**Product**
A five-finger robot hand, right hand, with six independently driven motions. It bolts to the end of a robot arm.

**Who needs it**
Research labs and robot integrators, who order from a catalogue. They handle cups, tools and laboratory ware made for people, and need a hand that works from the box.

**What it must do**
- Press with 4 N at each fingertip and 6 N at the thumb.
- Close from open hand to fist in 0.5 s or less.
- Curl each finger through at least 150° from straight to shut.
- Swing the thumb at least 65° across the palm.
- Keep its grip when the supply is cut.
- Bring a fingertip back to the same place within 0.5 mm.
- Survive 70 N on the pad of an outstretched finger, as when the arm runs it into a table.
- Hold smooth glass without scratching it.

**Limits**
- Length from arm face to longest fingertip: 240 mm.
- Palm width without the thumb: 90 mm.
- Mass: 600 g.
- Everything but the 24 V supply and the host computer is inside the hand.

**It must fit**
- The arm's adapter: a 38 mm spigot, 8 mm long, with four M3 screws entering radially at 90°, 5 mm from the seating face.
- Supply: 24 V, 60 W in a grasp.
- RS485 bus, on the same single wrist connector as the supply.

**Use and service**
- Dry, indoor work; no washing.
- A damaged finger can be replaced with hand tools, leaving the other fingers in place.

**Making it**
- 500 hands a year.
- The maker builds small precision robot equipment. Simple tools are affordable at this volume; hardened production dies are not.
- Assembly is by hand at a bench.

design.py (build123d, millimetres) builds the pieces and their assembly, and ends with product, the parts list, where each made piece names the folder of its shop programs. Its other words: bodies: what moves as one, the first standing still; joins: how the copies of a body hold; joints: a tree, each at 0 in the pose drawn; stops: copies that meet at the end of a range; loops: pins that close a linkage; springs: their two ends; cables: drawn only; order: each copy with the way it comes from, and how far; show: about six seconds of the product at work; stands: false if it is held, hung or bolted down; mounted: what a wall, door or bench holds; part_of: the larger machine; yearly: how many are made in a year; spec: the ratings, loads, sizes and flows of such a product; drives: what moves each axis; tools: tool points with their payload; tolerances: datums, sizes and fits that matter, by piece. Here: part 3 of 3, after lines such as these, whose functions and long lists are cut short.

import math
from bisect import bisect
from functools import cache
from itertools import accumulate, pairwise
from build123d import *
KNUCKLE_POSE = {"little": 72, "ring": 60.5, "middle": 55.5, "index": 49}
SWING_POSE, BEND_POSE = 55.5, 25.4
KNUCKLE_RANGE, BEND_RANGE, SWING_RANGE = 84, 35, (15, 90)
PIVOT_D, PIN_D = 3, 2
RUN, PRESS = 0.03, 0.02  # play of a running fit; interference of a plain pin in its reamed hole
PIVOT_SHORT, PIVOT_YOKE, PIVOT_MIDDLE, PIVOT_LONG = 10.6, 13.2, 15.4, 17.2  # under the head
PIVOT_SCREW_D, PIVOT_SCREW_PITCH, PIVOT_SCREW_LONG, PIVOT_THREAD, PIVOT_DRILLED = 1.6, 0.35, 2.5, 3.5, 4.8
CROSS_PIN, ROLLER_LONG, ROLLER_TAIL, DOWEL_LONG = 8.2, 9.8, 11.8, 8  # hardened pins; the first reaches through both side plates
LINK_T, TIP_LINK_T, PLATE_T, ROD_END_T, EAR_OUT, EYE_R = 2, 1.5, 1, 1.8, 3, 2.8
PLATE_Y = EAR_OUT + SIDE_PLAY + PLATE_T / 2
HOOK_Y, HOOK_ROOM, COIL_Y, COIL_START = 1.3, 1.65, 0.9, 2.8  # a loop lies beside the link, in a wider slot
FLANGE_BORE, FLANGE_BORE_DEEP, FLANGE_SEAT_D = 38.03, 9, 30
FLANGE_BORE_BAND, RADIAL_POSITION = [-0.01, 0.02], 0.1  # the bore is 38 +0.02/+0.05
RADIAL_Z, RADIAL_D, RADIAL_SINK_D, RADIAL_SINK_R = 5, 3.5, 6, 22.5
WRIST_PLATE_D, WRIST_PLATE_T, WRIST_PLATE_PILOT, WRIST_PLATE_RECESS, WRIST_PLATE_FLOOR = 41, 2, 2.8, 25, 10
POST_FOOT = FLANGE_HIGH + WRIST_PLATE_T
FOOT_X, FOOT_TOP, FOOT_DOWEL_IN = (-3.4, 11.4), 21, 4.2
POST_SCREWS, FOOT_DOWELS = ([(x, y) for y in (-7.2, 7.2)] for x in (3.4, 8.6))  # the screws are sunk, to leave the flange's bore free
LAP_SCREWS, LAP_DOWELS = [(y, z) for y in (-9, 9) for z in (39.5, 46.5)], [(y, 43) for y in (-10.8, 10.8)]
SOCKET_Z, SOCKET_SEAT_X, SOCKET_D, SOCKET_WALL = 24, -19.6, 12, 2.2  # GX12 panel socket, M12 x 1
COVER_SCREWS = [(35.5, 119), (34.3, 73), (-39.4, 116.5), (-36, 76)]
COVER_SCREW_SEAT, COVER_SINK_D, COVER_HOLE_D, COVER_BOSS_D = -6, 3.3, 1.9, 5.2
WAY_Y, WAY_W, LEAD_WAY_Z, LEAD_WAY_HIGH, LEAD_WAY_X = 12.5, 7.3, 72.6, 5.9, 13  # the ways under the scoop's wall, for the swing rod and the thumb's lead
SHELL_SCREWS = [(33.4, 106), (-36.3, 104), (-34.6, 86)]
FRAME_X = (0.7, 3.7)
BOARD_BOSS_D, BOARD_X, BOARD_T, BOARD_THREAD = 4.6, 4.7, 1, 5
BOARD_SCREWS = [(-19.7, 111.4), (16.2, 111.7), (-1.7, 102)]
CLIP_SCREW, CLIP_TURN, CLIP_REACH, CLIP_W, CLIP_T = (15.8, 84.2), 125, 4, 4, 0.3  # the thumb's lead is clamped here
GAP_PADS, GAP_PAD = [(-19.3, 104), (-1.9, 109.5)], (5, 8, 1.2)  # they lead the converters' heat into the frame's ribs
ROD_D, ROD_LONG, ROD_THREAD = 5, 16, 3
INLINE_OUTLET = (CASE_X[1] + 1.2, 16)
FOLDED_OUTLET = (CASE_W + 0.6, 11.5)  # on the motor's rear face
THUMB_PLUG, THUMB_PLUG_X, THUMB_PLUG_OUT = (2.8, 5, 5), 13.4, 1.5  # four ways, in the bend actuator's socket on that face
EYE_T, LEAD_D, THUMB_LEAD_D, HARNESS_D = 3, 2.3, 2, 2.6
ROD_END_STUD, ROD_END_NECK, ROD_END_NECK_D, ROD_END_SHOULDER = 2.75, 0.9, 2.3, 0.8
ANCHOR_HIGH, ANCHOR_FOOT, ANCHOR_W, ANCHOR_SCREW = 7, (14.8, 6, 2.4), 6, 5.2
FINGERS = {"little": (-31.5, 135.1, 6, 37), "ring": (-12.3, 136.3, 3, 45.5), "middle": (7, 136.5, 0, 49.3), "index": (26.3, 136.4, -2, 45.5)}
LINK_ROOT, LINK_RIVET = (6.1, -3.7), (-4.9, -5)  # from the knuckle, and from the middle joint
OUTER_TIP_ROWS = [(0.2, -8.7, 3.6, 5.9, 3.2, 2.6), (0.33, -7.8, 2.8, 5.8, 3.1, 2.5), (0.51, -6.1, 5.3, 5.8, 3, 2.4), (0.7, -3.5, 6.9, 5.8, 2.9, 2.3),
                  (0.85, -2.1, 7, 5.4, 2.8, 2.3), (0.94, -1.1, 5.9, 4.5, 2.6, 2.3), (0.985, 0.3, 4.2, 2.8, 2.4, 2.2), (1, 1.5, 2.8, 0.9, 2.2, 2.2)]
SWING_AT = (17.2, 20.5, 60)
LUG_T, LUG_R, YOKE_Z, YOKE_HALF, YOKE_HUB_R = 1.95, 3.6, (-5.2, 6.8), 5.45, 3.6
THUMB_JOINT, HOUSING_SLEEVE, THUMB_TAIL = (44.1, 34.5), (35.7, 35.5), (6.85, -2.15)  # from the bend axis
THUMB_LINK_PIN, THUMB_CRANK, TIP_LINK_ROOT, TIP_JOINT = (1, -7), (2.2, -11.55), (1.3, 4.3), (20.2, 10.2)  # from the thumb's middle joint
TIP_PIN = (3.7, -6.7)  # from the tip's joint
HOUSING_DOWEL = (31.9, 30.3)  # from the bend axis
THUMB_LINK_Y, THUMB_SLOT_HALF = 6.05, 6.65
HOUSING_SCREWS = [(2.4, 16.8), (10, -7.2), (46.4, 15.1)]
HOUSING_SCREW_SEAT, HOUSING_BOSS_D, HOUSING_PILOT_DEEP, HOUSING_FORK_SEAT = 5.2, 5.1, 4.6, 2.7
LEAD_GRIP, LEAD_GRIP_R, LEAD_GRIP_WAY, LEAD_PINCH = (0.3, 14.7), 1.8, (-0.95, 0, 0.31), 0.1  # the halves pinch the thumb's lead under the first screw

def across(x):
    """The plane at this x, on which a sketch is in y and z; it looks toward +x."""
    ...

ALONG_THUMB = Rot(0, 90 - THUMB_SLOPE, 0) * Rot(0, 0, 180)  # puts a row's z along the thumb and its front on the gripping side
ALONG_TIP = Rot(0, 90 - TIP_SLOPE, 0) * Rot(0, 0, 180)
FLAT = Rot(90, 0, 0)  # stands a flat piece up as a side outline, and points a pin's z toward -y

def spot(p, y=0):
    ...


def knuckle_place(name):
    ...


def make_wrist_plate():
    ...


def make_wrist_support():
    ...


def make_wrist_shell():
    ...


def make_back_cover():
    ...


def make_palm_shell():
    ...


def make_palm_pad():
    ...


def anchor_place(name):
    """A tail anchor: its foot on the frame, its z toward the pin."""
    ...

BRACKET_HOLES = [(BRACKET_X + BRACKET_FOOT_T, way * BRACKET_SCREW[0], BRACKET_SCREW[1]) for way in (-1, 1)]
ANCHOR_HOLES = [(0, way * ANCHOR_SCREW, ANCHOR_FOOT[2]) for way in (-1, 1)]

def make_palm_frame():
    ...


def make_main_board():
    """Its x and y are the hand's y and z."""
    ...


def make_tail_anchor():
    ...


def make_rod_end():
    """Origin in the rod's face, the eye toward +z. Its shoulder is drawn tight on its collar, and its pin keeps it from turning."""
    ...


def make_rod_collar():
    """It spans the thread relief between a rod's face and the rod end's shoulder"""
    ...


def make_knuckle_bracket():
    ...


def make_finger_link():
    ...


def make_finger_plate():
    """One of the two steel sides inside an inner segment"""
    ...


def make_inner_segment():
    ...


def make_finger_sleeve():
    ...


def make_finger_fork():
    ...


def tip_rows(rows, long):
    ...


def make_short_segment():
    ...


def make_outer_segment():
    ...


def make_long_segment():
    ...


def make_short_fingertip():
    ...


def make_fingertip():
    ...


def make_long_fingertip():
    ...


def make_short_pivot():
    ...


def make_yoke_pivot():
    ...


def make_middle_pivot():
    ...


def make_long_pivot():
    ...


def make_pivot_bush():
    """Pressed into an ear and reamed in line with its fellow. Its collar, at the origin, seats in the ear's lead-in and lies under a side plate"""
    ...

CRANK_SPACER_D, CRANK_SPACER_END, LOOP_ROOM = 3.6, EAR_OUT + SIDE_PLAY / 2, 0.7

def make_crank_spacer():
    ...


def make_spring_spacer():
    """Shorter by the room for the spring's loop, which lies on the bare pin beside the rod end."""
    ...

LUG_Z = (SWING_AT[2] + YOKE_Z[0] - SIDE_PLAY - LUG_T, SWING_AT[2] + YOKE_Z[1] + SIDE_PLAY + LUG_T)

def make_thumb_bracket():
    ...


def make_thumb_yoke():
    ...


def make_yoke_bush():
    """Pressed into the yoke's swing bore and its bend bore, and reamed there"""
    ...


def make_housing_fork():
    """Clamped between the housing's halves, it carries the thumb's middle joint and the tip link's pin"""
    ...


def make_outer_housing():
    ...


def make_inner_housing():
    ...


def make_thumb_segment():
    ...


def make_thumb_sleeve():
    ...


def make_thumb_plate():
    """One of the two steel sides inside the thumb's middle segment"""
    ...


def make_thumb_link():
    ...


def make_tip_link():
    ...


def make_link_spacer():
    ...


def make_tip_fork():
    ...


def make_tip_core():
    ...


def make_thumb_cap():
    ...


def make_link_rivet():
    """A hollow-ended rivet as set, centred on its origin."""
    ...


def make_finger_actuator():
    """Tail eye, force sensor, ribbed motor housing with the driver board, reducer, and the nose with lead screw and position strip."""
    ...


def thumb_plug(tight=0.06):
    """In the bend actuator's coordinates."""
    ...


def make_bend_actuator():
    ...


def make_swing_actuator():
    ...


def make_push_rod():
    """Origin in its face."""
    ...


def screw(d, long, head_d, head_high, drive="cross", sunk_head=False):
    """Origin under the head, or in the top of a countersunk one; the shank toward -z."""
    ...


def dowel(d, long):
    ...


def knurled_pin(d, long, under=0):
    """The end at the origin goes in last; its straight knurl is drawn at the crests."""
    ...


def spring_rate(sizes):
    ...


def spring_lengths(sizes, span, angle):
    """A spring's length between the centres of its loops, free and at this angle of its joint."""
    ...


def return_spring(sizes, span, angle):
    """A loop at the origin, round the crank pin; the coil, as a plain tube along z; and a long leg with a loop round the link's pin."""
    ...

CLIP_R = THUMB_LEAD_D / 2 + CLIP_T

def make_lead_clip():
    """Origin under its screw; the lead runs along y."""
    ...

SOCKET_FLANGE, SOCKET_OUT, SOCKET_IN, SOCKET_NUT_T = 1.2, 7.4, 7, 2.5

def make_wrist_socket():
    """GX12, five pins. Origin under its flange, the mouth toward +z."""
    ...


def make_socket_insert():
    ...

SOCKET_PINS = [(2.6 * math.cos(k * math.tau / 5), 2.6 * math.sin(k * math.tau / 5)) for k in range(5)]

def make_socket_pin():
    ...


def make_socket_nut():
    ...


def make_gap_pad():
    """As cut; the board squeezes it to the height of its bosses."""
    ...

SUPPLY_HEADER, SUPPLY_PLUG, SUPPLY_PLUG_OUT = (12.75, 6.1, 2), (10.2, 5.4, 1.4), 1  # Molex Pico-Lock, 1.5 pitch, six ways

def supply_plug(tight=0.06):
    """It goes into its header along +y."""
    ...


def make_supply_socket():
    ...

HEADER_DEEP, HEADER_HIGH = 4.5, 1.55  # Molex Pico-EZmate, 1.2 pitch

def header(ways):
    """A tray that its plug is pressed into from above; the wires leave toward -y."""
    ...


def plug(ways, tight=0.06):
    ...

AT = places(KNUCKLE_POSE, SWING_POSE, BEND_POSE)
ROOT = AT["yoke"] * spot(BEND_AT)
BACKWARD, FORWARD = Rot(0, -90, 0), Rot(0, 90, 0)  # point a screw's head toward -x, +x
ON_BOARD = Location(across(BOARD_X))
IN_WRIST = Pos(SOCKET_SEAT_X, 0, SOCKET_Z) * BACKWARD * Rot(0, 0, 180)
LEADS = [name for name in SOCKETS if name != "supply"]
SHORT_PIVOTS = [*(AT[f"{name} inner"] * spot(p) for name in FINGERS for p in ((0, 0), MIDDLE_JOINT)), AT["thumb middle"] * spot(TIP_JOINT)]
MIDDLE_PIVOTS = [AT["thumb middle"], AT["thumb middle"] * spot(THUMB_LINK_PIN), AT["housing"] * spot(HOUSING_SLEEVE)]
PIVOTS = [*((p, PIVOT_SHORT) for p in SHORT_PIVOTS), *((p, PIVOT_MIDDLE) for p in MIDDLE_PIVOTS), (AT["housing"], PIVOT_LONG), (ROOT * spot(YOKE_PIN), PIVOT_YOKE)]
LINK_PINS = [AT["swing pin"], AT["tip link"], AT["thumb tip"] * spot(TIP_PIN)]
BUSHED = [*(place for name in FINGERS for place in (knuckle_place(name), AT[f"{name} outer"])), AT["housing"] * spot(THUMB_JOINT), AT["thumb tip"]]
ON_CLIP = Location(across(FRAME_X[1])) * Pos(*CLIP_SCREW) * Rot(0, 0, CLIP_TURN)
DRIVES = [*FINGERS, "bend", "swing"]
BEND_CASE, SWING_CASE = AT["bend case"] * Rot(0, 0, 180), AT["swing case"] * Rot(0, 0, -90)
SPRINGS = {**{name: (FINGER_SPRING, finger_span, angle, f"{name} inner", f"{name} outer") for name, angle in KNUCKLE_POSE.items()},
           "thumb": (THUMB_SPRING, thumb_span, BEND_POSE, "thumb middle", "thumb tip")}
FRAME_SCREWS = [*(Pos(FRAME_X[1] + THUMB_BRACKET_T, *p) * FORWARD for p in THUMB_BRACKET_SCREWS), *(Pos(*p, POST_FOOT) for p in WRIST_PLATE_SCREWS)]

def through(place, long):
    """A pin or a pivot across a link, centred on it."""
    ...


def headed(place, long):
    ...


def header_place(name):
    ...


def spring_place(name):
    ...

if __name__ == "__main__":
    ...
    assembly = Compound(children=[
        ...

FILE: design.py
        Location() * make_wrist_plate(),  # Wrist plate-1
        Location() * make_wrist_support(),  # Wrist support-1
        *[Pos(*p, POST_FOOT + FOOT_DOWEL_IN - DOWEL_LONG) * dowel(PIN_D, DOWEL_LONG) for p in FOOT_DOWELS],  # Foot dowel
        *[Pos(FRAME_X[0], *p) * FORWARD * dowel(PIN_D, DOWEL_LONG) for p in LAP_DOWELS],  # Lap dowel
        Location() * make_wrist_shell(),  # Wrist shell-1
        IN_WRIST * make_wrist_socket(),  # Wrist socket-1
        IN_WRIST * make_socket_insert(),  # Socket insert-1
        *[IN_WRIST * Pos(x, y, -SOCKET_IN - 2.4) * make_socket_pin() for x, y in SOCKET_PINS],  # Socket pin
        IN_WRIST * Pos(0, 0, -SOCKET_WALL - SOCKET_NUT_T) * make_socket_nut(),  # Socket nut-1
        Location() * make_palm_frame(),  # Palm frame-1
        Location() * make_back_cover(),  # Back cover-1
        Location() * make_palm_shell(),  # Palm shell-1
        Location() * make_palm_pad(),  # Palm pad-1
        ON_BOARD * make_main_board(),  # Main board-1
        *[header_place(name) * header(4) for name in LEADS],  # Lead socket
        *[header_place(name) * plug(4) for name in LEADS],  # Lead plug
        header_place("supply") * make_supply_socket(),  # Supply socket-1
        header_place("supply") * supply_plug(),  # Supply plug-1
        *[Location(across(FRAME_X[1])) * Pos(*place) * make_gap_pad() for place in GAP_PADS],  # Gap pad
        ON_CLIP * make_lead_clip(),  # Lead clip-1
        ON_CLIP * Pos(0, 0, 2 * CLIP_T) * screw(2, 4, 4, 1.6),  # Clip screw-1
        *[anchor_place(name) * make_tail_anchor() for name in (*FINGERS, "swing")],  # Tail anchor
        *[through(anchor_place(name) * Pos(0, 0, ANCHOR_HIGH), ANCHOR_W) * knurled_pin(PIVOT_D, ANCHOR_W) for name in (*FINGERS, "swing")],  # Tail pin
        *[AT[f"{name} case"] * make_finger_actuator() for name in FINGERS],  # Finger actuator
        *[AT[f"{name} rod"] * make_push_rod() for name in FINGERS],  # Finger rod
        BEND_CASE * make_bend_actuator(),  # Bend actuator-1
        BEND_CASE * thumb_plug(),  # Thumb plug-1
        AT["bend rod"] * make_push_rod(),  # Bend rod-1
        SWING_CASE * make_swing_actuator(),  # Swing actuator-1
        AT["swing rod"] * make_push_rod(),  # Swing rod-1
        *[AT[f"{name} rod"] * make_rod_end() for name in DRIVES],  # Rod end
        *[AT[f"{name} rod"] * Pos(0, 0, ROD_END_NECK / 2) * make_rod_collar() for name in DRIVES],  # Rod collar
        *[through(AT[f"{name} pin"], CROSS_PIN) * dowel(PIN_D, CROSS_PIN) for name in FINGERS],  # Crank pin
        through(AT["bend pin"], ROLLER_LONG) * dowel(PIN_D, ROLLER_LONG),  # Thumb crank pin-1
        *[AT[f"{name} pin"] * Pos(0, -CRANK_SPACER_END, 0) * Rot(90, 0, 0) * make_crank_spacer() for name in DRIVES[:5]],  # Crank spacer
        *[AT[f"{name} pin"] * Pos(0, CRANK_SPACER_END, 0) * Rot(-90, 0, 0) * make_spring_spacer() for name in DRIVES[:5]],  # Spring spacer
        spring_place("little") * return_spring(*SPRINGS["little"][:3]),  # Little spring-1
        spring_place("ring") * return_spring(*SPRINGS["ring"][:3]),  # Ring spring-1
        spring_place("middle") * return_spring(*SPRINGS["middle"][:3]),  # Middle spring-1
        spring_place("index") * return_spring(*SPRINGS["index"][:3]),  # Index spring-1
        spring_place("thumb") * return_spring(*SPRINGS["thumb"][:3]),  # Thumb spring-1
        *[knuckle_place(name) * make_knuckle_bracket() for name in FINGERS],  # Knuckle bracket
        *[p * Pos(0, way * EAR_OUT, 0) * Rot(way * 90, 0, 0) * make_pivot_bush() for p in BUSHED for way in (-1, 1)],  # Pivot bush
        *[through(AT[f"{name} link"], CROSS_PIN) * dowel(PIN_D, CROSS_PIN) for name in FINGERS],  # Root pin
        *[through(p, 2 * EAR_OUT) * knurled_pin(PIN_D, 2 * EAR_OUT) for p in LINK_PINS],  # Link pin
        *[AT[f"{name} link"] * FLAT * make_finger_link() for name in FINGERS],  # Finger link
        *[AT[f"{name} inner"] * Pos(0, y, 0) * FLAT * make_finger_plate() for name in FINGERS for y in (-PLATE_Y, PLATE_Y)],  # Finger plate
        *[AT[f"{name} inner"] * make_inner_segment() for name in FINGERS],  # Inner segment
        *[AT[f"{name} inner"] * make_finger_sleeve() for name in FINGERS],  # Finger sleeve
        *[AT[f"{name} outer"] * make_finger_fork() for name in FINGERS],  # Finger fork
        AT["little outer"] * make_short_segment(),  # Short segment-1
        AT["little outer"] * make_short_fingertip(),  # Short fingertip-1
        *[AT[f"{name} outer"] * make_outer_segment() for name in ("ring", "index")],  # Outer segment
        *[AT[f"{name} outer"] * make_fingertip() for name in ("ring", "index")],  # Fingertip
        AT["middle outer"] * make_long_segment(),  # Long segment-1
        AT["middle outer"] * make_long_fingertip(),  # Long fingertip-1
        *[AT[f"{name} outer"] * spot(LINK_RIVET) * FLAT * make_link_rivet() for name in FINGERS],  # Link rivet
        Location() * make_thumb_bracket(),  # Thumb bracket-1
        Pos(*SWING_AT[:2], LUG_Z[0]) * knurled_pin(PIVOT_D, LUG_Z[1] - LUG_Z[0], RUN),  # Swing pin-1
        AT["yoke"] * make_thumb_yoke(),  # Thumb yoke-1
        *[p * make_yoke_bush() for p in (AT["yoke"] * Pos(0, 0, sum(YOKE_Z) / 2), ROOT * FLAT)],  # Yoke bush
        AT["housing"] * make_outer_housing(),  # Outer housing-1
        AT["housing"] * make_inner_housing(),  # Inner housing-1
        through(AT["bend case"], ROLLER_TAIL) * dowel(PIVOT_D, ROLLER_TAIL),  # Thumb tail pin-1
        AT["housing"] * spot(THUMB_JOINT) * make_housing_fork(),  # Housing fork-1
        through(AT["housing"] * spot(HOUSING_DOWEL), ROLLER_LONG) * dowel(PIN_D, ROLLER_LONG),  # Fork dowel-1
        *[AT["thumb link"] * Pos(0, y, 0) * FLAT * make_thumb_link() for y in (-THUMB_LINK_Y, THUMB_LINK_Y)],  # Thumb link
        *[AT["thumb middle"] * spot(THUMB_LINK_PIN, way * (THUMB_LINK_Y + PLATE_Y) / 2) * FLAT * make_link_spacer() for way in (-1, 1)],  # Link spacer
        *[AT["thumb middle"] * Pos(0, y, 0) * FLAT * make_thumb_plate() for y in (-PLATE_Y, PLATE_Y)],  # Thumb plate
        AT["thumb middle"] * make_thumb_segment(),  # Thumb segment-1
        AT["thumb middle"] * make_thumb_sleeve(),  # Thumb sleeve-1
        AT["tip link"] * FLAT * make_tip_link(),  # Tip link-1
        AT["thumb tip"] * make_tip_fork(),  # Tip fork-1
        AT["thumb tip"] * make_tip_core(),  # Tip core-1
        AT["thumb tip"] * make_thumb_cap(),  # Thumb cap-1
        *[headed(p, PIVOT_SHORT) * make_short_pivot() for p in SHORT_PIVOTS],  # Short pivot
        *[headed(p, PIVOT_MIDDLE) * make_middle_pivot() for p in MIDDLE_PIVOTS],  # Middle pivot
        headed(*PIVOTS[-2]) * make_long_pivot(),  # Long pivot-1
        headed(*PIVOTS[-1]) * make_yoke_pivot(),  # Yoke pivot-1
        *[p * Pos(0, long / 2, 0) * Rot(-90, 0, 0) * screw(PIVOT_SCREW_D, PIVOT_SCREW_LONG, 3.8, 0.9) for p, long in PIVOTS],  # Pivot screw
        *[AT["housing"] * spot(p, HOUSING_SCREW_SEAT) * Rot(-90, 0, 0) * screw(1.7, 9, 3, 1.2) for p in HOUSING_SCREWS],  # Housing screw
        *[Pos(COVER_SCREW_SEAT, *p) * BACKWARD * screw(1.7, 12, 3, 1.2) for p in COVER_SCREWS],  # Cover screw
        *[Pos(FRAME_X[0], *p) * BACKWARD * screw(2.2, 8, 4.2, 1.8) for p in SHELL_SCREWS],  # Shell screw
        *[knuckle_place(name) * Pos(*p) * FORWARD * screw(2, 6, 4.48, 1.24, "socket", True) for name in FINGERS for p in BRACKET_HOLES],  # Bracket screw
        *[p * screw(2, 5, 4.48, 1.24, "socket", True) for p in FRAME_SCREWS],  # Frame screw
        *[anchor_place(name) * Pos(*p) * screw(2, 5, 3.8, 2, "socket") for name in (*FINGERS, "swing") for p in ANCHOR_HOLES],  # Anchor screw
        *[Pos(BOARD_X + BOARD_T, *p) * FORWARD * screw(2, 5, 4, 1.6) for p in BOARD_SCREWS],  # Board screw
        *[Pos(FRAME_X[0], *p) * BACKWARD * screw(3, 8, 5.5, 3, "socket") for p in LAP_SCREWS],  # Support screw
        *[Pos(*p, WRIST_PLATE_FLOOR) * Rot(180, 0, 0) * screw(3, 10, 6.72, 1.86, "socket", True) for p in POST_SCREWS],  # Wrist screw
    ])


# ---------------------------------------------------------------- Product
WHITE, RUBBER, BLACK, ALLOY, STEEL = "#f1f1f3 plastic", "#1c1c1e rubber", "black anodised", "aluminium", "stainless steel"
FINGER_SERVO = "linear servo actuator with force sensor, in line, 10 mm stroke, 8 V 2 A, 70 N, 100 N at stall, 26 mm/s, self-locking lead screw"
BEND_SERVO = "linear servo actuator with force sensor, folded, eye at 0 deg, with socket, 10 mm stroke, 8 V 2 A, 70 N, 100 N at stall, 26 mm/s, self-locking lead screw"
SWING_SERVO = "linear servo actuator with force sensor, folded, eye at 90 deg, 10 mm stroke, 8 V 2 A, 56 N, 80 N at stall, 36 mm/s, self-locking lead screw"
PANEL_SOCKET = "GX12 panel socket, 5 pins, 5 A, with nut"
OUTER_PIECES = {"little": ("Short segment-1", "Short fingertip-1"), "ring": ("Outer segment-1", "Fingertip-1"),
                "middle": ("Long segment-1", "Long fingertip-1"), "index": ("Outer segment-2", "Fingertip-2")}


def made(material, finish, *names, **more):
    return {name: {"folder": name.lower().replace(" ", "_"), "material": material, "finish": finish, **more} for name in names}


def thread(male, d, pitch, z0, z1):
    return [{"male": male, "d": d, "pitch": pitch, "from": [0, 0, z0], "to": [0, 0, z1]}]


def copies(name, *numbers):
    return [f"{name}-{n}" for n in numbers]


def bushes(joint):
    return copies("Pivot bush", 2 * joint - 1, 2 * joint)


def point(place, *p):
    return [round(v, 4) for v in (place * Pos(*p)).position]


def way(place, *p):
    return [round(v, 6) for v in (place * Pos(*p)).position - place.position]


def hinge(name, on, moves, place, axis=(0, 1, 0), **more):
    return {"name": name, "type": "hinge", "on": on, "moves": moves, "at": point(place), "axis": way(place, *axis), **more}


def pin_loop(first, second, place):
    return {"between": [first, second], "at": point(place), "axis": way(place, 0, 1, 0)}


def servo_joints(name, on):
    """An actuator rocks on its tail pin, and its rod slides in it."""
    case = AT[f"{name} case"]
    return [hinge(f"{name} tail", on, f"{name} case", case),
            {"name": f"{name} stroke", "type": "slide", "on": f"{name} case", "moves": f"{name} rod", "at": point(AT[f"{name} rod"]), "axis": way(case, 0, 0, 1)}]


pieces = {
    **made("PC-ABS", WHITE, "Wrist shell", "Back cover", "Palm shell", "Inner segment", "Short segment", "Outer segment", "Long segment", "Thumb segment", "Tip core"),
    **made("PA6-GF30", "#161618 plastic", "Outer housing", "Inner housing"),
    **made("silicone", RUBBER, "Palm pad", "Finger sleeve", "Short fingertip", "Fingertip", "Long fingertip", "Thumb sleeve", "Thumb cap"),
    **made("aluminium 6061-T6", ALLOY, "Wrist flange", "Wrist plate", "Wrist support", "Tail anchor"),
    **made("aluminium 7075-T6", ALLOY, "Palm frame", "Knuckle bracket", "Finger fork", "Thumb bracket"),
    **made("aluminium 7075-T6", BLACK, "Thumb yoke", "Housing fork", "Tip fork"),
    **made("stainless steel 304", STEEL, "Finger link", "Tip link"),
    **made("stainless spring steel 301", STEEL, "Finger plate", "Thumb plate"),
    **made("nickel silver", "nickel silver", "Link rivet", set=True),
    **made("stainless steel 303", STEEL, "Rod end", "Rod collar", "Short pivot", "Yoke pivot", "Middle pivot", "Long pivot"),
    **made("phosphor bronze", "bronze", "Pivot bush", "Yoke bush", "Crank spacer", "Spring spacer", "Link spacer"),
    **made("steel C45", "blackened steel", "Thumb link"),
    **made("FR4", "green plastic", "Main board"),
    "Finger actuator": {"bought": FINGER_SERVO, "finish": ALLOY, "grams": 27},
    "Finger rod": {"bought": FINGER_SERVO, "finish": STEEL, "grams": 2, "threads": thread(False, 3, 0.5, 0, -ROD_THREAD)},
    "Bend actuator": {"bought": BEND_SERVO, "finish": ALLOY, "grams": 27},
    "Bend rod": {"bought": BEND_SERVO, "finish": STEEL, "grams": 2, "threads": thread(False, 3, 0.5, 0, -ROD_THREAD)},
    "Swing actuator": {"bought": SWING_SERVO, "finish": ALLOY, "grams": 27},
    "Swing rod": {"bought": SWING_SERVO, "finish": STEEL, "grams": 2, "threads": thread(False, 3, 0.5, 0, -ROD_THREAD)},
    "Wrist socket": {"bought": PANEL_SOCKET, "finish": "chrome", "material": "brass", "grams": 5.5, "threads": thread(True, SOCKET_D, 1, 0, -SOCKET_IN)},
    "Socket insert": {"bought": PANEL_SOCKET, "finish": "black plastic", "grams": 1},
    "Socket pin": {"bought": PANEL_SOCKET, "finish": "chrome", "material": "brass", "grams": 0.1},
    "Socket nut": {"bought": "panel nut M12 x 1, 15 across flats", "finish": "chrome", "material": "brass", "grams": 1.7, "threads": thread(False, SOCKET_D, 1, 0, SOCKET_NUT_T)},
    "Gap pad": {"bought": "self-adhesive silicone thermal gap pad 5 x 8 x 1.2, 6 W/mK", "finish": "grey rubber", "material": "silicone", "grams": 0.15},
    "Lead socket": {"bought": "Molex Pico-EZmate header 78171-0004, 4 ways, 2 A", "finish": "black plastic", "grams": 0.06},
    "Lead plug": {"bought": "Molex Pico-EZmate keyed plug 78172-0004, 4 ways, 2 A", "finish": "white plastic", "grams": 0.05},
    "Supply socket": {"bought": "Molex Pico-Lock header 504050-0691, 6 ways, 3 A", "finish": "black plastic", "grams": 0.2},
    "Supply plug": {"bought": "Molex Pico-Lock keyed plug 504051-0601, 6 ways, 3 A", "finish": "white plastic", "grams": 0.12},
    "Thumb plug": {"bought": "keyed plug of the bend actuator's lead, 1 mm pitch, 4 ways, 2 A", "finish": "white plastic", "grams": 0.06},
    "Lead clip": {"bought": "P-clip for a 2 mm lead, 4 wide, M2 hole", "finish": STEEL, "material": "stainless steel 304", "grams": 0.18},
    **{name: {"bought": f"hardened steel pin {size}, with a straight knurl at one end", "finish": "polished steel", "material": "case-hardening steel 16MnCr5", "grams": grams}
       for name, size, grams in (("Tail pin", "3 x 6", 0.33), ("Swing pin", "3 x 16", 0.86), ("Link pin", "2 x 6", 0.15))},
    **{name: {"bought": f"hardened needle roller DIN 5402, {size}", "finish": "polished steel", "material": "bearing steel 100Cr6", "grams": grams}
       for name, size, grams in (("Thumb crank pin", "2 x 9.8", 0.24), ("Fork dowel", "2 x 9.8", 0.24), ("Thumb tail pin", "3 x 11.8", 0.65))},
    **{name: {"bought": "hardened and ground dowel pin 2 m6 x 8.2", "finish": "polished steel", "material": "bearing steel 100Cr6", "grams": 0.2} for name in ("Crank pin", "Root pin")},
    "Foot dowel": {"bought": "ISO2338 2x8"}, "Lap dowel": {"bought": "ISO2338 2x8"},
    "Pivot screw": {"bought": "wafer-head screw M1.6 x 2.5, cross recess, with locking patch", "finish": STEEL, "material": "stainless steel 304", "grams": 0.11,
                    "threads": thread(True, PIVOT_SCREW_D, PIVOT_SCREW_PITCH, 0, -PIVOT_SCREW_LONG)},
    "Housing screw": {"bought": "thread-forming screw for plastics 1.7 x 9, cross recess", "finish": STEEL, "material": "stainless steel 304", "grams": 0.19,
                      "threads": thread(True, 1.7, -0.64, 0, -9)},
    "Cover screw": {"bought": "thread-forming screw for plastics 1.7 x 12, cross recess", "finish": "blackened steel", "grams": 0.24, "threads": thread(True, 1.7, -0.64, 0, -12)},
    "Shell screw": {"bought": "TAPPING 2.2x8"},
    # These, and the rod ends, go in with medium threadlocker
    "Bracket screw": {"bought": "ISO10642 M2x6"}, "Frame screw": {"bought": "ISO10642 M2x5"}, "Anchor screw": {"bought": "ISO4762 M2x5"},
    "Board screw": {"bought": "ISO7045 M2x5"}, "Clip screw": {"bought": "ISO7045 M2x4"},
    "Support screw": {"bought": "ISO4762 M3x8"}, "Wrist screw": {"bought": "ISO10642 M3x10"},
}
for name, long in (("Short pivot", PIVOT_SHORT), ("Yoke pivot", PIVOT_YOKE), ("Middle pivot", PIVOT_MIDDLE), ("Long pivot", PIVOT_LONG)):
    pieces[name]["threads"] = thread(False, PIVOT_SCREW_D, PIVOT_SCREW_PITCH, -long, PIVOT_THREAD - long)
# The four fingers' springs are one article, each drawn out by its finger's pose. A finger's pulls with 3.6 to 8.4 N, the thumb's with 11.5 to 19 N:
# twice what the links' weight asks in any attitude. The swing has no room for one, and keeps its pins' play
springs = []
for name, (sizes, span, angle, first, second) in SPRINGS.items():
    (wire, outer, coils, *_), (free, long), piece = sizes, spring_lengths(sizes, span, angle), f"{name.capitalize()} spring"
    pieces[piece] = {"bought": f"extension spring with a long leg and two loops, music wire {wire}, {outer} across, {coils} coils, {spring_rate(sizes):.2f} N/mm, free length {free:.1f}, fitted {long:.1f}",
                     "finish": "polished steel", "material": "spring steel", "grams": round(0.02 * wire ** 2 * (outer - wire) * (coils + 3), 2)}
    springs.append({"copy": f"{piece}-1", "from": [first, point(spring_place(name), 0, HOOK_Y, 0)], "to": [second, point(spring_place(name), 0, HOOK_Y, long)]})

THUMB_AWAY, FINGERS_AWAY = {"after": {"thumb swing": SWING_RANGE[0] - SWING_POSE}}, {"after": {name: -KNUCKLE_POSE[name] for name in ("middle", "index")}}
bodies, joints, stops, loops, drives, tools = {"palm": ["Wrist flange-1"]}, [], [], [], [], []
# Bushes and pins are greased for life
# The silicone is an addition-cure grade, pressed onto primed PC-ABS at 90 C, which that plastic bears
joins = [["Palm pad-1", "Palm shell-1", "overmould"], ["Supply socket-1", "Main board-1", "solder"], ["Supply plug-1", "Supply socket-1", "press"],
         *([gap_pad, "Palm frame-1", "glue"] for gap_pad in copies("Gap pad", 1, 2)), *([pin, "Wrist support-1", "press"] for pin in copies("Foot dowel", 1, 2) + copies("Lap dowel", 1, 2)),
         ["Socket insert-1", "Wrist socket-1", "press"], *([pin, "Socket insert-1", "press"] for pin in copies("Socket pin", *range(1, 6)))]
for k in range(1, len(LEADS) + 1):
    joins += [[f"Lead socket-{k}", "Main board-1", "solder"], [f"Lead plug-{k}", f"Lead socket-{k}", "press"]]
for k, name in enumerate(FINGERS, 1):
    both, (segment, tip), inner, outer = (2 * k - 1, 2 * k), OUTER_PIECES[name], AT[f"{name} inner"], AT[f"{name} outer"]
    bodies |= {f"{name} inner": [f"Inner segment-{k}", f"Finger sleeve-{k}", f"Crank pin-{k}", f"Crank spacer-{k}", f"Spring spacer-{k}", f"{name.capitalize()} spring-1",
                                 *(f"{piece}-{n}" for piece in ("Finger plate", "Short pivot", "Pivot screw") for n in both)],
               f"{name} outer": [f"Finger fork-{k}", segment, tip, f"Link rivet-{k}", *bushes(2 * k)], f"{name} link": [f"Finger link-{k}"],
               f"{name} case": [f"Finger actuator-{k}"], f"{name} rod": [f"Finger rod-{k}", f"Rod end-{k}", f"Rod collar-{k}"]}
    joins += [[f"Finger sleeve-{k}", f"Inner segment-{k}", "overmould"], [segment, f"Finger fork-{k}", "overmould"], [tip, segment, "overmould"],
              [f"Link rivet-{k}", f"Finger fork-{k}", "stake"], [f"Tail pin-{k}", f"Tail anchor-{k}", "press"],
              [f"Root pin-{k}", f"Knuckle bracket-{k}", "press"], *([f"Crank pin-{k}", plate, "press"] for plate in copies("Finger plate", *both)),
              *([bush, ear, "press"] for n, ear in zip(both, (f"Knuckle bracket-{k}", f"Finger fork-{k}")) for bush in bushes(n))]
    joints += [hinge(name, "palm", f"{name} inner", inner, range=[-KNUCKLE_POSE[name], KNUCKLE_RANGE - KNUCKLE_POSE[name]], **(THUMB_AWAY if name == "index" else {})),
               hinge(f"{name} middle joint", f"{name} inner", f"{name} outer", outer), hinge(f"{name} link root", "palm", f"{name} link", AT[f"{name} link"]), *servo_joints(name, "palm")]
    loops += [pin_loop(f"{name} link", f"{name} outer", outer * spot(LINK_RIVET)), pin_loop(f"{name} rod", f"{name} inner", AT[f"{name} pin"])]
    stops += [{"joint": name, "at": end - KNUCKLE_POSE[name], "between": [f"Finger plate-{both[0]}", f"Root pin-{k}"]} for end in (0, KNUCKLE_RANGE)]
    # The torques are means over the range; the crank's arm is 7.1 in the middle and 5.3 at both ends
    drives.append({"joint": name, "by": [f"Finger actuator-{k}", f"Finger rod-{k}"], "rated": 0.45, "peak": 0.65, "speed": 230, "brake": True})
    pad = tip_rows(OUTER_TIP_ROWS, FINGERS[name][3])[3]
    tools.append({"on": tip, "at": point(outer, pad[2], 0, pad[0]), "payload_kg": 0.4})

bodies |= {"yoke": ["Thumb yoke-1", *copies("Yoke bush", 1, 2), "Link pin-1", "Yoke pivot-1", "Pivot screw-14"],
           "housing": ["Inner housing-1", "Outer housing-1", "Housing fork-1", "Fork dowel-1", "Link pin-2", "Thumb tail pin-1", "Long pivot-1", "Middle pivot-3",
                       *bushes(9), *copies("Pivot screw", 12, 13), *copies("Housing screw", 1, 2, 3)],
           "thumb middle": ["Thumb segment-1", "Thumb sleeve-1", "Thumb crank pin-1", "Thumb spring-1", "Short pivot-9", *copies("Thumb plate", 1, 2), *copies("Link spacer", 1, 2),
                            "Crank spacer-5", "Spring spacer-5", *copies("Middle pivot", 1, 2), *copies("Pivot screw", 9, 10, 11)],
           "thumb tip": ["Tip fork-1", "Tip core-1", "Thumb cap-1", "Link pin-3", *bushes(10)],
           "inner thumb link": ["Thumb link-1"], "outer thumb link": ["Thumb link-2"], "tip link": ["Tip link-1"],
           "bend case": ["Bend actuator-1", "Thumb plug-1"], "bend rod": ["Bend rod-1", "Rod end-5", "Rod collar-5"],
           "swing case": ["Swing actuator-1"], "swing rod": ["Swing rod-1", "Rod end-6", "Rod collar-6"]}
joins += [["Thumb sleeve-1", "Thumb segment-1", "overmould"], ["Tip core-1", "Tip fork-1", "overmould"], ["Thumb cap-1", "Tip core-1", "overmould"], ["Swing pin-1", "Thumb bracket-1", "press"],
          ["Thumb plug-1", "Bend actuator-1", "press"], *(["Thumb crank pin-1", plate, "press"] for plate in copies("Thumb plate", 1, 2)),
          ["Tail pin-5", "Tail anchor-5", "press"], *([copy, "Thumb yoke-1", "press"] for copy in ("Link pin-1", *copies("Yoke bush", 1, 2))),
          *([copy, "Housing fork-1", "press"] for copy in ("Link pin-2", *bushes(9))), *([copy, "Tip fork-1", "press"] for copy in ("Link pin-3", *bushes(10)))]
UPWARD = (0, -1, 0)  # the way the thumb bends
joints += [hinge("thumb swing", "palm", "yoke", AT["yoke"], (0, 0, -1), range=[end - SWING_POSE for end in SWING_RANGE], **FINGERS_AWAY), *servo_joints("swing", "palm"),
           hinge("thumb bend", "yoke", "housing", AT["housing"], UPWARD, range=[-BEND_POSE, BEND_RANGE - BEND_POSE], **FINGERS_AWAY), *servo_joints("bend", "housing"),
           hinge("thumb middle joint", "housing", "thumb middle", AT["thumb middle"], UPWARD), hinge("thumb end joint", "thumb middle", "thumb tip", AT["thumb tip"], UPWARD),
           hinge("tip link root", "housing", "tip link", AT["tip link"]),
           *(hinge(f"{side} thumb link root", "yoke", f"{side} thumb link", AT["thumb link"] * Pos(0, y, 0)) for side, y in (("inner", -THUMB_LINK_Y), ("outer", THUMB_LINK_Y)))]
loops += [pin_loop("swing rod", "yoke", AT["swing pin"]), pin_loop("bend rod", "thumb middle", AT["bend pin"]), pin_loop("tip link", "thumb tip", AT["thumb tip"] * spot(TIP_PIN)),
          *(pin_loop(f"{side} thumb link", "thumb middle", AT["thumb middle"] * spot(THUMB_LINK_PIN, y)) for side, y in (("inner", -THUMB_LINK_Y), ("outer", THUMB_LINK_Y)))]
# 9.5 mm of stroke swing the thumb by 75 degrees, with 56 N (80 at stall), and bend it by 35, with 70 N (100 at stall).
drives += [{"joint": "thumb swing", "by": ["Swing actuator-1", "Swing rod-1"], "rated": 0.4, "peak": 0.58, "speed": 235, "brake": True},
           {"joint": "thumb bend", "by": ["Bend actuator-1", "Bend rod-1"], "rated": 1.08, "peak": 1.55, "speed": 95, "brake": True}]
tools.append({"on": "Thumb cap-1", "at": point(AT["thumb tip"], 14, 0, 15), "payload_kg": 0.6})

# ---------------------------------------------------------------- Electrics
# 24 V: from the host through the wrist socket (24 V, two grounds, RS485 A and B; 5 A), the harness and two 3 A contacts a pole to the main board's slow 6.3 A fuse.
# A grasp with four fingers and the thumb takes 2.5 A, all six actuators at stall 4.4 A; the controller reads this on a shunt, and backs the drives off to the host's limit.
# 8 V, 3 x 4 A: the main board's three synchronous step-down converters, each for two actuators at their 2 A: little and swing, ring and middle, bend and index.
# They lose 4 W while the motors grasp, through two gap pads into the frame; a grip is held without current.
# 3.3 V, 50 mA: the main board's regulator, for its controller and the RS485 transceiver.
# Each actuator holds its motor's driver, its position strip and its force sensor. One lead of four cores (8 V, ground, TX, RX), cut to length, reaches it:
# little, ring, middle and index from the sockets of those names, the thumb's from "bend" and "swing".
# The lead that bends with the thumb is a fine-stranded one with a plug at each end, and can be changed without its actuator.
# The lead screws lock themselves, so there is no brake; the host stops the hand by cutting the 24 V.
WORLD, UP = Location(), (0, 0, 1)


def via(body, place, at, heading):
    return [body, point(place, *at), way(place, *Vector(heading).normalized())]


def lead(d, socket, *points):
    deep = SUPPLY_HEADER[1] / 2 + SUPPLY_PLUG_OUT if socket == "supply" else HEADER_DEEP / 2
    end = via("palm", header_place(socket), (0, -deep, d / 2 + 0.1), (0, 1, 0))
    return {"d": d, "finish": "black rubber", "through": [*points, end]}


cables = [lead(LEAD_D, name, via(f"{name} case", AT[f"{name} case"], (INLINE_OUTLET[0], 0, INLINE_OUTLET[1]), UP)) for name in FINGERS]

# The thumb's lead is pinched in the housing and clamped on the frame. Between them it crosses the swing axis, and slides 9 in and out
# under the scoop's wall, where a loop in the palm takes that up at a radius of 6 or more
cables += [
    lead(LEAD_D, "swing", via("swing case", SWING_CASE, (FOLDED_OUTLET[0], 0, FOLDED_OUTLET[1]), (0, 0, -1)), via("palm", WORLD, (10.5, -26.5, 78.5), (0, -0.1, 1)),
         via("palm", WORLD, (8.6, -23.3, 85.4), (-0.4, 0.8, 0.5))),
    lead(THUMB_LEAD_D, "bend", via("bend case", BEND_CASE, (THUMB_PLUG_X, 0, FOLDED_OUTLET[1] - THUMB_PLUG_OUT), (0, 0, -1)),
         *(via("housing", AT["housing"] * spot(LEAD_GRIP), Vector(LEAD_GRIP_WAY) * along, LEAD_GRIP_WAY) for along in (-1, 1)),
         via("palm", WORLD, (10.9, 13.5, LEAD_WAY_Z - 0.8), (-0.4, -0.9, 0.2)), via("palm", WORLD, (5.4, 7.5, 81.6), (-0.1, 0.4, 0.9)),
         *(via("palm", ON_CLIP, (CLIP_REACH, along, CLIP_R), (0, -1, 0)) for along in (CLIP_W / 2, -CLIP_W / 2))),
    lead(HARNESS_D, "supply", via("palm", IN_WRIST, (0, 0, -SOCKET_IN - 2.4), (0, 0, -1)), via("palm", WORLD, (-2.2, -8.8, SOCKET_Z - 1), (-0.1, -1, -0.1)),
         via("palm", WORLD, (4.5, -19.6, 28.3), (0.8, -0.1, 0.6)), via("palm", WORLD, (12.2, -11, 42), (0.1, 0.5, 0.85)),
         via("palm", WORLD, (17.2, -6, 60), (0, 0.1, 1)), via("palm", WORLD, (17.1, -5, 71), (0, 0.1, 1)), via("palm", WORLD, (11.4, -2.8, 80.8), (-0.7, 0.25, 0.7)))]


# ---------------------------------------------------------------- Order of assembly
def put(names, place=WORLD, *moves, **more):
    """A step; the moves lead from its place outward, along the axes of `place`."""
    step = {"put": [names] if isinstance(names, str) else names, **more}
    if len(moves) == 1:
        return step | {"from": way(place, *Vector(moves[0]).normalized()), "travel": round(Vector(moves[0]).length, 1)}
    return step | ({"path": [way(place, *move) for move in moves]} if moves else {})


def group(name, *steps):
    return {"group": name, "steps": list(steps)}


def pivot_steps(sleeve, number, place):
    return [put(sleeve, place, (0, -20, 0)), put(f"Pivot screw-{number}", place, (0, 8, 0))]


def crank_steps(name, pin, plates, number, place):
    """Two side plates are pressed onto the crank pin, in line on two mandrels. With rod end, spring and spacers shut in between them they make one rigid frame."""
    stack = [f"Crank spacer-{number}", f"Rod end-{number}", f"{name.capitalize()} spring-1", f"Spring spacer-{number}", plates[1]]
    return group(f"{name} crank", put(pin), put(plates[0], place, (0, -6, 0)), *(put(copy, place, (0, 10, 0)) for copy in stack))


def bush_steps(joint, place):
    return [put(bush, place, (0, way * 8, 0)) for way, bush in zip((-1, 1), bushes(joint))]


def finger_steps(k, name):
    base, inner, outer, case = knuckle_place(name), AT[f"{name} inner"], AT[f"{name} outer"], AT[f"{name} case"]
    (segment, tip), both = OUTER_PIECES[name], (2 * k - 1, 2 * k)
    back = way(inner, 0, 0, -0.1 * max(68 - KNUCKLE_POSE[name], 1))  # the segment, not yet pinned, slips back to bare the rivet
    return [
        crank_steps(name, f"Crank pin-{k}", copies("Finger plate", *both), k, inner),
        group(f"{name} knuckle", put(f"Knuckle bracket-{k}"), *bush_steps(both[0], base), put(f"Finger link-{k}", base, (12, 0, 6)), put(f"Root pin-{k}", base, (0, -10, 0))),
        group(f"{name} tip", put(f"Finger fork-{k}"), put(segment, outer, (0, 0, 25)), put(tip, outer, (0, 0, 40)), *bush_steps(both[1], outer)),
        group(f"{name} finger", put(f"Inner segment-{k}"), put(f"Finger sleeve-{k}", inner, (0, 0, 40)),
              put(f"@{name} knuckle", inner, (4, 0, -18), (0, 0, -28)), put(f"@{name} crank", inner, (-2.6, 0, -4.7), (0, 0, -42)),
              put(f"@{name} tip", inner, (4, 0, 16)), put(f"Link rivet-{k}", inner, (0, 12, 0), aside={f"Inner segment-{k}": back, f"Finger sleeve-{k}": back}),
              *(step for n in both for step in pivot_steps(f"Short pivot-{n}", n, inner)),
              put(f"Rod collar-{k}", case, (0, 0, -8)), put([f"Finger actuator-{k}", f"Finger rod-{k}"], case, (0, 0, -8)))]


def on_frame_steps(k, name):
    """To change a finger later, its anchor is unscrewed too, and swings out backward with the actuator."""
    return [put(f"Tail anchor-{k}", WORLD, (-14, 0, 0)), put(copies("Anchor screw", 2 * k - 1, 2 * k), WORLD, (-14, 0, 0)),
            put(f"@{name} finger", knuckle_place(name), (0, 0, 7.8), (-22, 0, 0), (-50, 0, 50)),
            put(f"Tail pin-{k}", anchor_place(name), (0, 8, 0)), put(copies("Bracket screw", 2 * k - 1, 2 * k), WORLD, (8, 0, 0))]


MIDDLE, YOKE = AT["thumb middle"], AT["yoke"]
# The rubber, the outer segments and the tip core are moulded in place
# The thumb's lead lies in the window, its plug outside, while the palm shell goes on; it is plugged in once the thumb is on its yoke.
# To reach the board later, that shell slides off upward over straight fingers, with the thumb in place at 75 degrees
order = [
    *(step for k, name in enumerate(FINGERS, 1) for step in finger_steps(k, name)),
    crank_steps("thumb", "Thumb crank pin-1", copies("Thumb plate", 1, 2), 5, MIDDLE),
    group("housing fork", put("Housing fork-1"), *bush_steps(9, MIDDLE), put("Fork dowel-1", MIDDLE, (0, 10, 0)), put("Tip link-1", MIDDLE, (10, 0, 2)), put("Link pin-2", MIDDLE, (0, 8, 0))),
    group("thumb tip", put("Tip fork-1"), *(put(name, AT["thumb tip"] * ALONG_TIP, (0, 0, 30)) for name in ("Tip core-1", "Thumb cap-1")), *bush_steps(10, MIDDLE)),
    group("thumb", put("Thumb segment-1"), put("Thumb sleeve-1", MIDDLE * ALONG_THUMB, (0, 0, 30)), put("@thumb crank", MIDDLE * ALONG_THUMB, (0, 0, -40)),
          put(copies("Link spacer", 1, 2), MIDDLE * ALONG_THUMB, (0, 0, -20)), put(copies("Thumb link", 1, 2), MIDDLE * ALONG_THUMB, (0, 0, -20)),
          *pivot_steps("Middle pivot-2", 11, MIDDLE), put("@housing fork", MIDDLE, (-10, 0, -1), (-25, 0, -4)), *pivot_steps("Middle pivot-1", 10, MIDDLE),
          put("@thumb tip", MIDDLE, (12, 0, 14)), put("Link pin-3", MIDDLE, (0, 12, 0)), *pivot_steps("Short pivot-9", 9, MIDDLE),
          put("Rod collar-5", AT["bend case"], (0, 0, -8)), put(["Bend actuator-1", "Bend rod-1"], AT["bend case"], (0, 0, -50)), put("Thumb tail pin-1", MIDDLE, (0, 12, 0))),
    group("swing drive", put("Thumb yoke-1"), put("Yoke bush-1", YOKE, (0, 0, -14)), put("Yoke bush-2", YOKE, (0, -14, 0)),
          put("Rod end-6", AT["swing case"], (0, 0, -8)), put("Link pin-1", WORLD, (0, 0, -10)),
          put("Rod collar-6", AT["swing case"], (0, 0, -8)), put(["Swing actuator-1", "Swing rod-1"], AT["swing case"], (0, 0, -8))),
    group("board", put("Main board-1"), put([*copies("Lead socket", *range(1, 7)), "Supply socket-1"], WORLD, (5, 0, 0))),
    group("palm shell", put("Palm shell-1"), put("Palm pad-1", WORLD, (20, 0, 0))),
    group("wrist shell", put("Wrist shell-1"), put(["Wrist socket-1", "Socket insert-1", *copies("Socket pin", *range(1, 6))], WORLD, (-25, 0, 0)),
          put("Socket nut-1", WORLD, (8, 0, 0), (0, 0, -30))),
    group("flange", put("Wrist flange-1"), put("Wrist plate-1", WORLD, (0, 0, 8)), put(copies("Frame screw", 5, 6, 7, 8), WORLD, (0, 0, 8))),
    group("core", put("Palm frame-1"), *(step for k, name in enumerate(FINGERS, 1) for step in on_frame_steps(k, name)),
          put("Thumb bracket-1", WORLD, (10, 0, 0)), put("Tail anchor-5", WORLD, (10, 0, 0)), put(copies("Frame screw", 1, 2, 3, 4) + copies("Anchor screw", 9, 10), WORLD, (20, 0, 0)),
          put("@swing drive", WORLD, (25, 0, 0)), put("Swing pin-1", WORLD, (0, 0, -18)), put("Tail pin-5", WORLD, (0, 0, 12)),
          put(copies("Gap pad", 1, 2), WORLD, (8, 0, 0)), put("@board", WORLD, (10, 0, 0)), put(copies("Board screw", 1, 2, 3), WORLD, (8, 0, 0)),
          put("Wrist support-1", WORLD, (0, 0, -20)), put(copies("Lap dowel", 1, 2), WORLD, (-10, 0, 0)), put(copies("Support screw", 1, 2, 3, 4), WORLD, (-10, 0, 0)),
          put(copies("Foot dowel", 1, 2), WORLD, (0, 0, -8)), put("@wrist shell", WORLD, (0, 0, -45))),  # its harness stands out of its top, beside the support
    put("@flange"), put("@core", WORLD, (0, 0, 10)), put(copies("Wrist screw", 1, 2), WORLD, (0, 0, -22)),
    put(copies("Lead plug", *range(1, 7)), WORLD, (5, 0, 0)), put("Supply plug-1", WORLD, (0, 0, -6)), put("Lead clip-1", WORLD, (8, 0, 0)), put("Clip screw-1", WORLD, (8, 0, 0)),
    put("@palm shell", WORLD, (10, 0, 0), (14, 6, 0), (10, 0, -80)), put(copies("Shell screw", 1, 2, 3), WORLD, (-10, 0, 0)),
    put("@thumb", YOKE, (40, 0, 0)), *pivot_steps("Yoke pivot-1", 14, YOKE), put("Thumb plug-1", BEND_CASE, (0, 0, -4), (12, 0, 0)),
    put("Inner housing-1", YOKE, (0, -14, 0), (30, 0, 0)), put("Outer housing-1", YOKE, (0, 14, 0), (30, 0, 0)), put(copies("Housing screw", 1, 2, 3), YOKE, (0, 14, 0)),
    *pivot_steps("Long pivot-1", 13, YOKE), *pivot_steps("Middle pivot-3", 12, YOKE),
    put("Back cover-1", WORLD, (-25, 0, 0)), put(copies("Cover screw", 1, 2, 3, 4), WORLD, (-20, 0, 0))]


def grip(seconds, knuckles, swing, bend):
    move = {name: angle - KNUCKLE_POSE[name] for name, angle in zip(FINGERS, knuckles)}
    return {"move": move | {"thumb swing": swing - SWING_POSE, "thumb bend": bend - BEND_POSE}, "seconds": seconds}


show = [grip(1.2, (0, 0, 0, 0), SWING_RANGE[0], 0), grip(0.6, (84, 50, 20, 0), SWING_RANGE[0], 0), grip(0.7, (84, 84, 84, 84), SWING_RANGE[0], 10),
        grip(0.9, (0, 0, 0, 0), SWING_RANGE[1], 0), grip(0.7, (0, 0, 0, 0), SWING_RANGE[1], BEND_RANGE), grip(0.8, (10, 10, 10, 20), 70, 10),
        grip(1.1, KNUCKLE_POSE.values(), SWING_POSE, BEND_POSE)]

# 4 N at a fingertip and 6 N at the thumb. Less friction and spring, the longest finger presses with 4.7 to 6 N at stall, and its locked screw keeps that
# without current; at the rated 70 N it gives 4 N from 20 to 55 degrees and 3.2 N at the ends. The thumb gives 5.2 N open, 6 N from 11 degrees and 7.6 N at stall.
loads = [{"on": tool["on"], "at": tool["at"], "newtons": 10 * tool["payload_kg"], "way": way(place, -1, 0, 0)}
         for tool, place in zip(tools, (*(AT[f"{name} outer"] for name in FINGERS), AT["thumb tip"] * ALONG_TIP))]

# The arm's adapter seats on the flange's face, centres in its bore and is screwed through its radial holes
in_bore, on_face = (point(Rot(0, 0, 45), r, 0, z) for r, z in ((FLANGE_BORE / 2, RADIAL_Z), (RADIAL_SINK_R, 0)))
radial_holes = [point(Rot(0, 0, turn), (FLANGE_BORE / 2 + RADIAL_SINK_R) / 2, 0, RADIAL_Z) for turn in range(0, 360, 90)]
tolerances = {"Wrist flange": {"datums": [on_face, in_bore],
                               "features": [{"at": in_bore, "size": FLANGE_BORE_BAND}, *({"at": at, "position": RADIAL_POSITION} for at in radial_holes)]}}

product = {
    "name": "Five-finger dexterous hand", "yearly": 500, "pieces": pieces, "bodies": bodies, "joins": joins, "joints": joints, "stops": stops, "loops": loops, "springs": springs,
    "drives": drives, "tools": tools, "cables": cables, "order": order, "show": show, "tolerances": tolerances,
    "stands": False, "mounted": ["Wrist flange-1"], "part_of": "robot arm",
    "spec": {"grams": 540, "volts": 24, "watts": 60, "loads": loads},
}
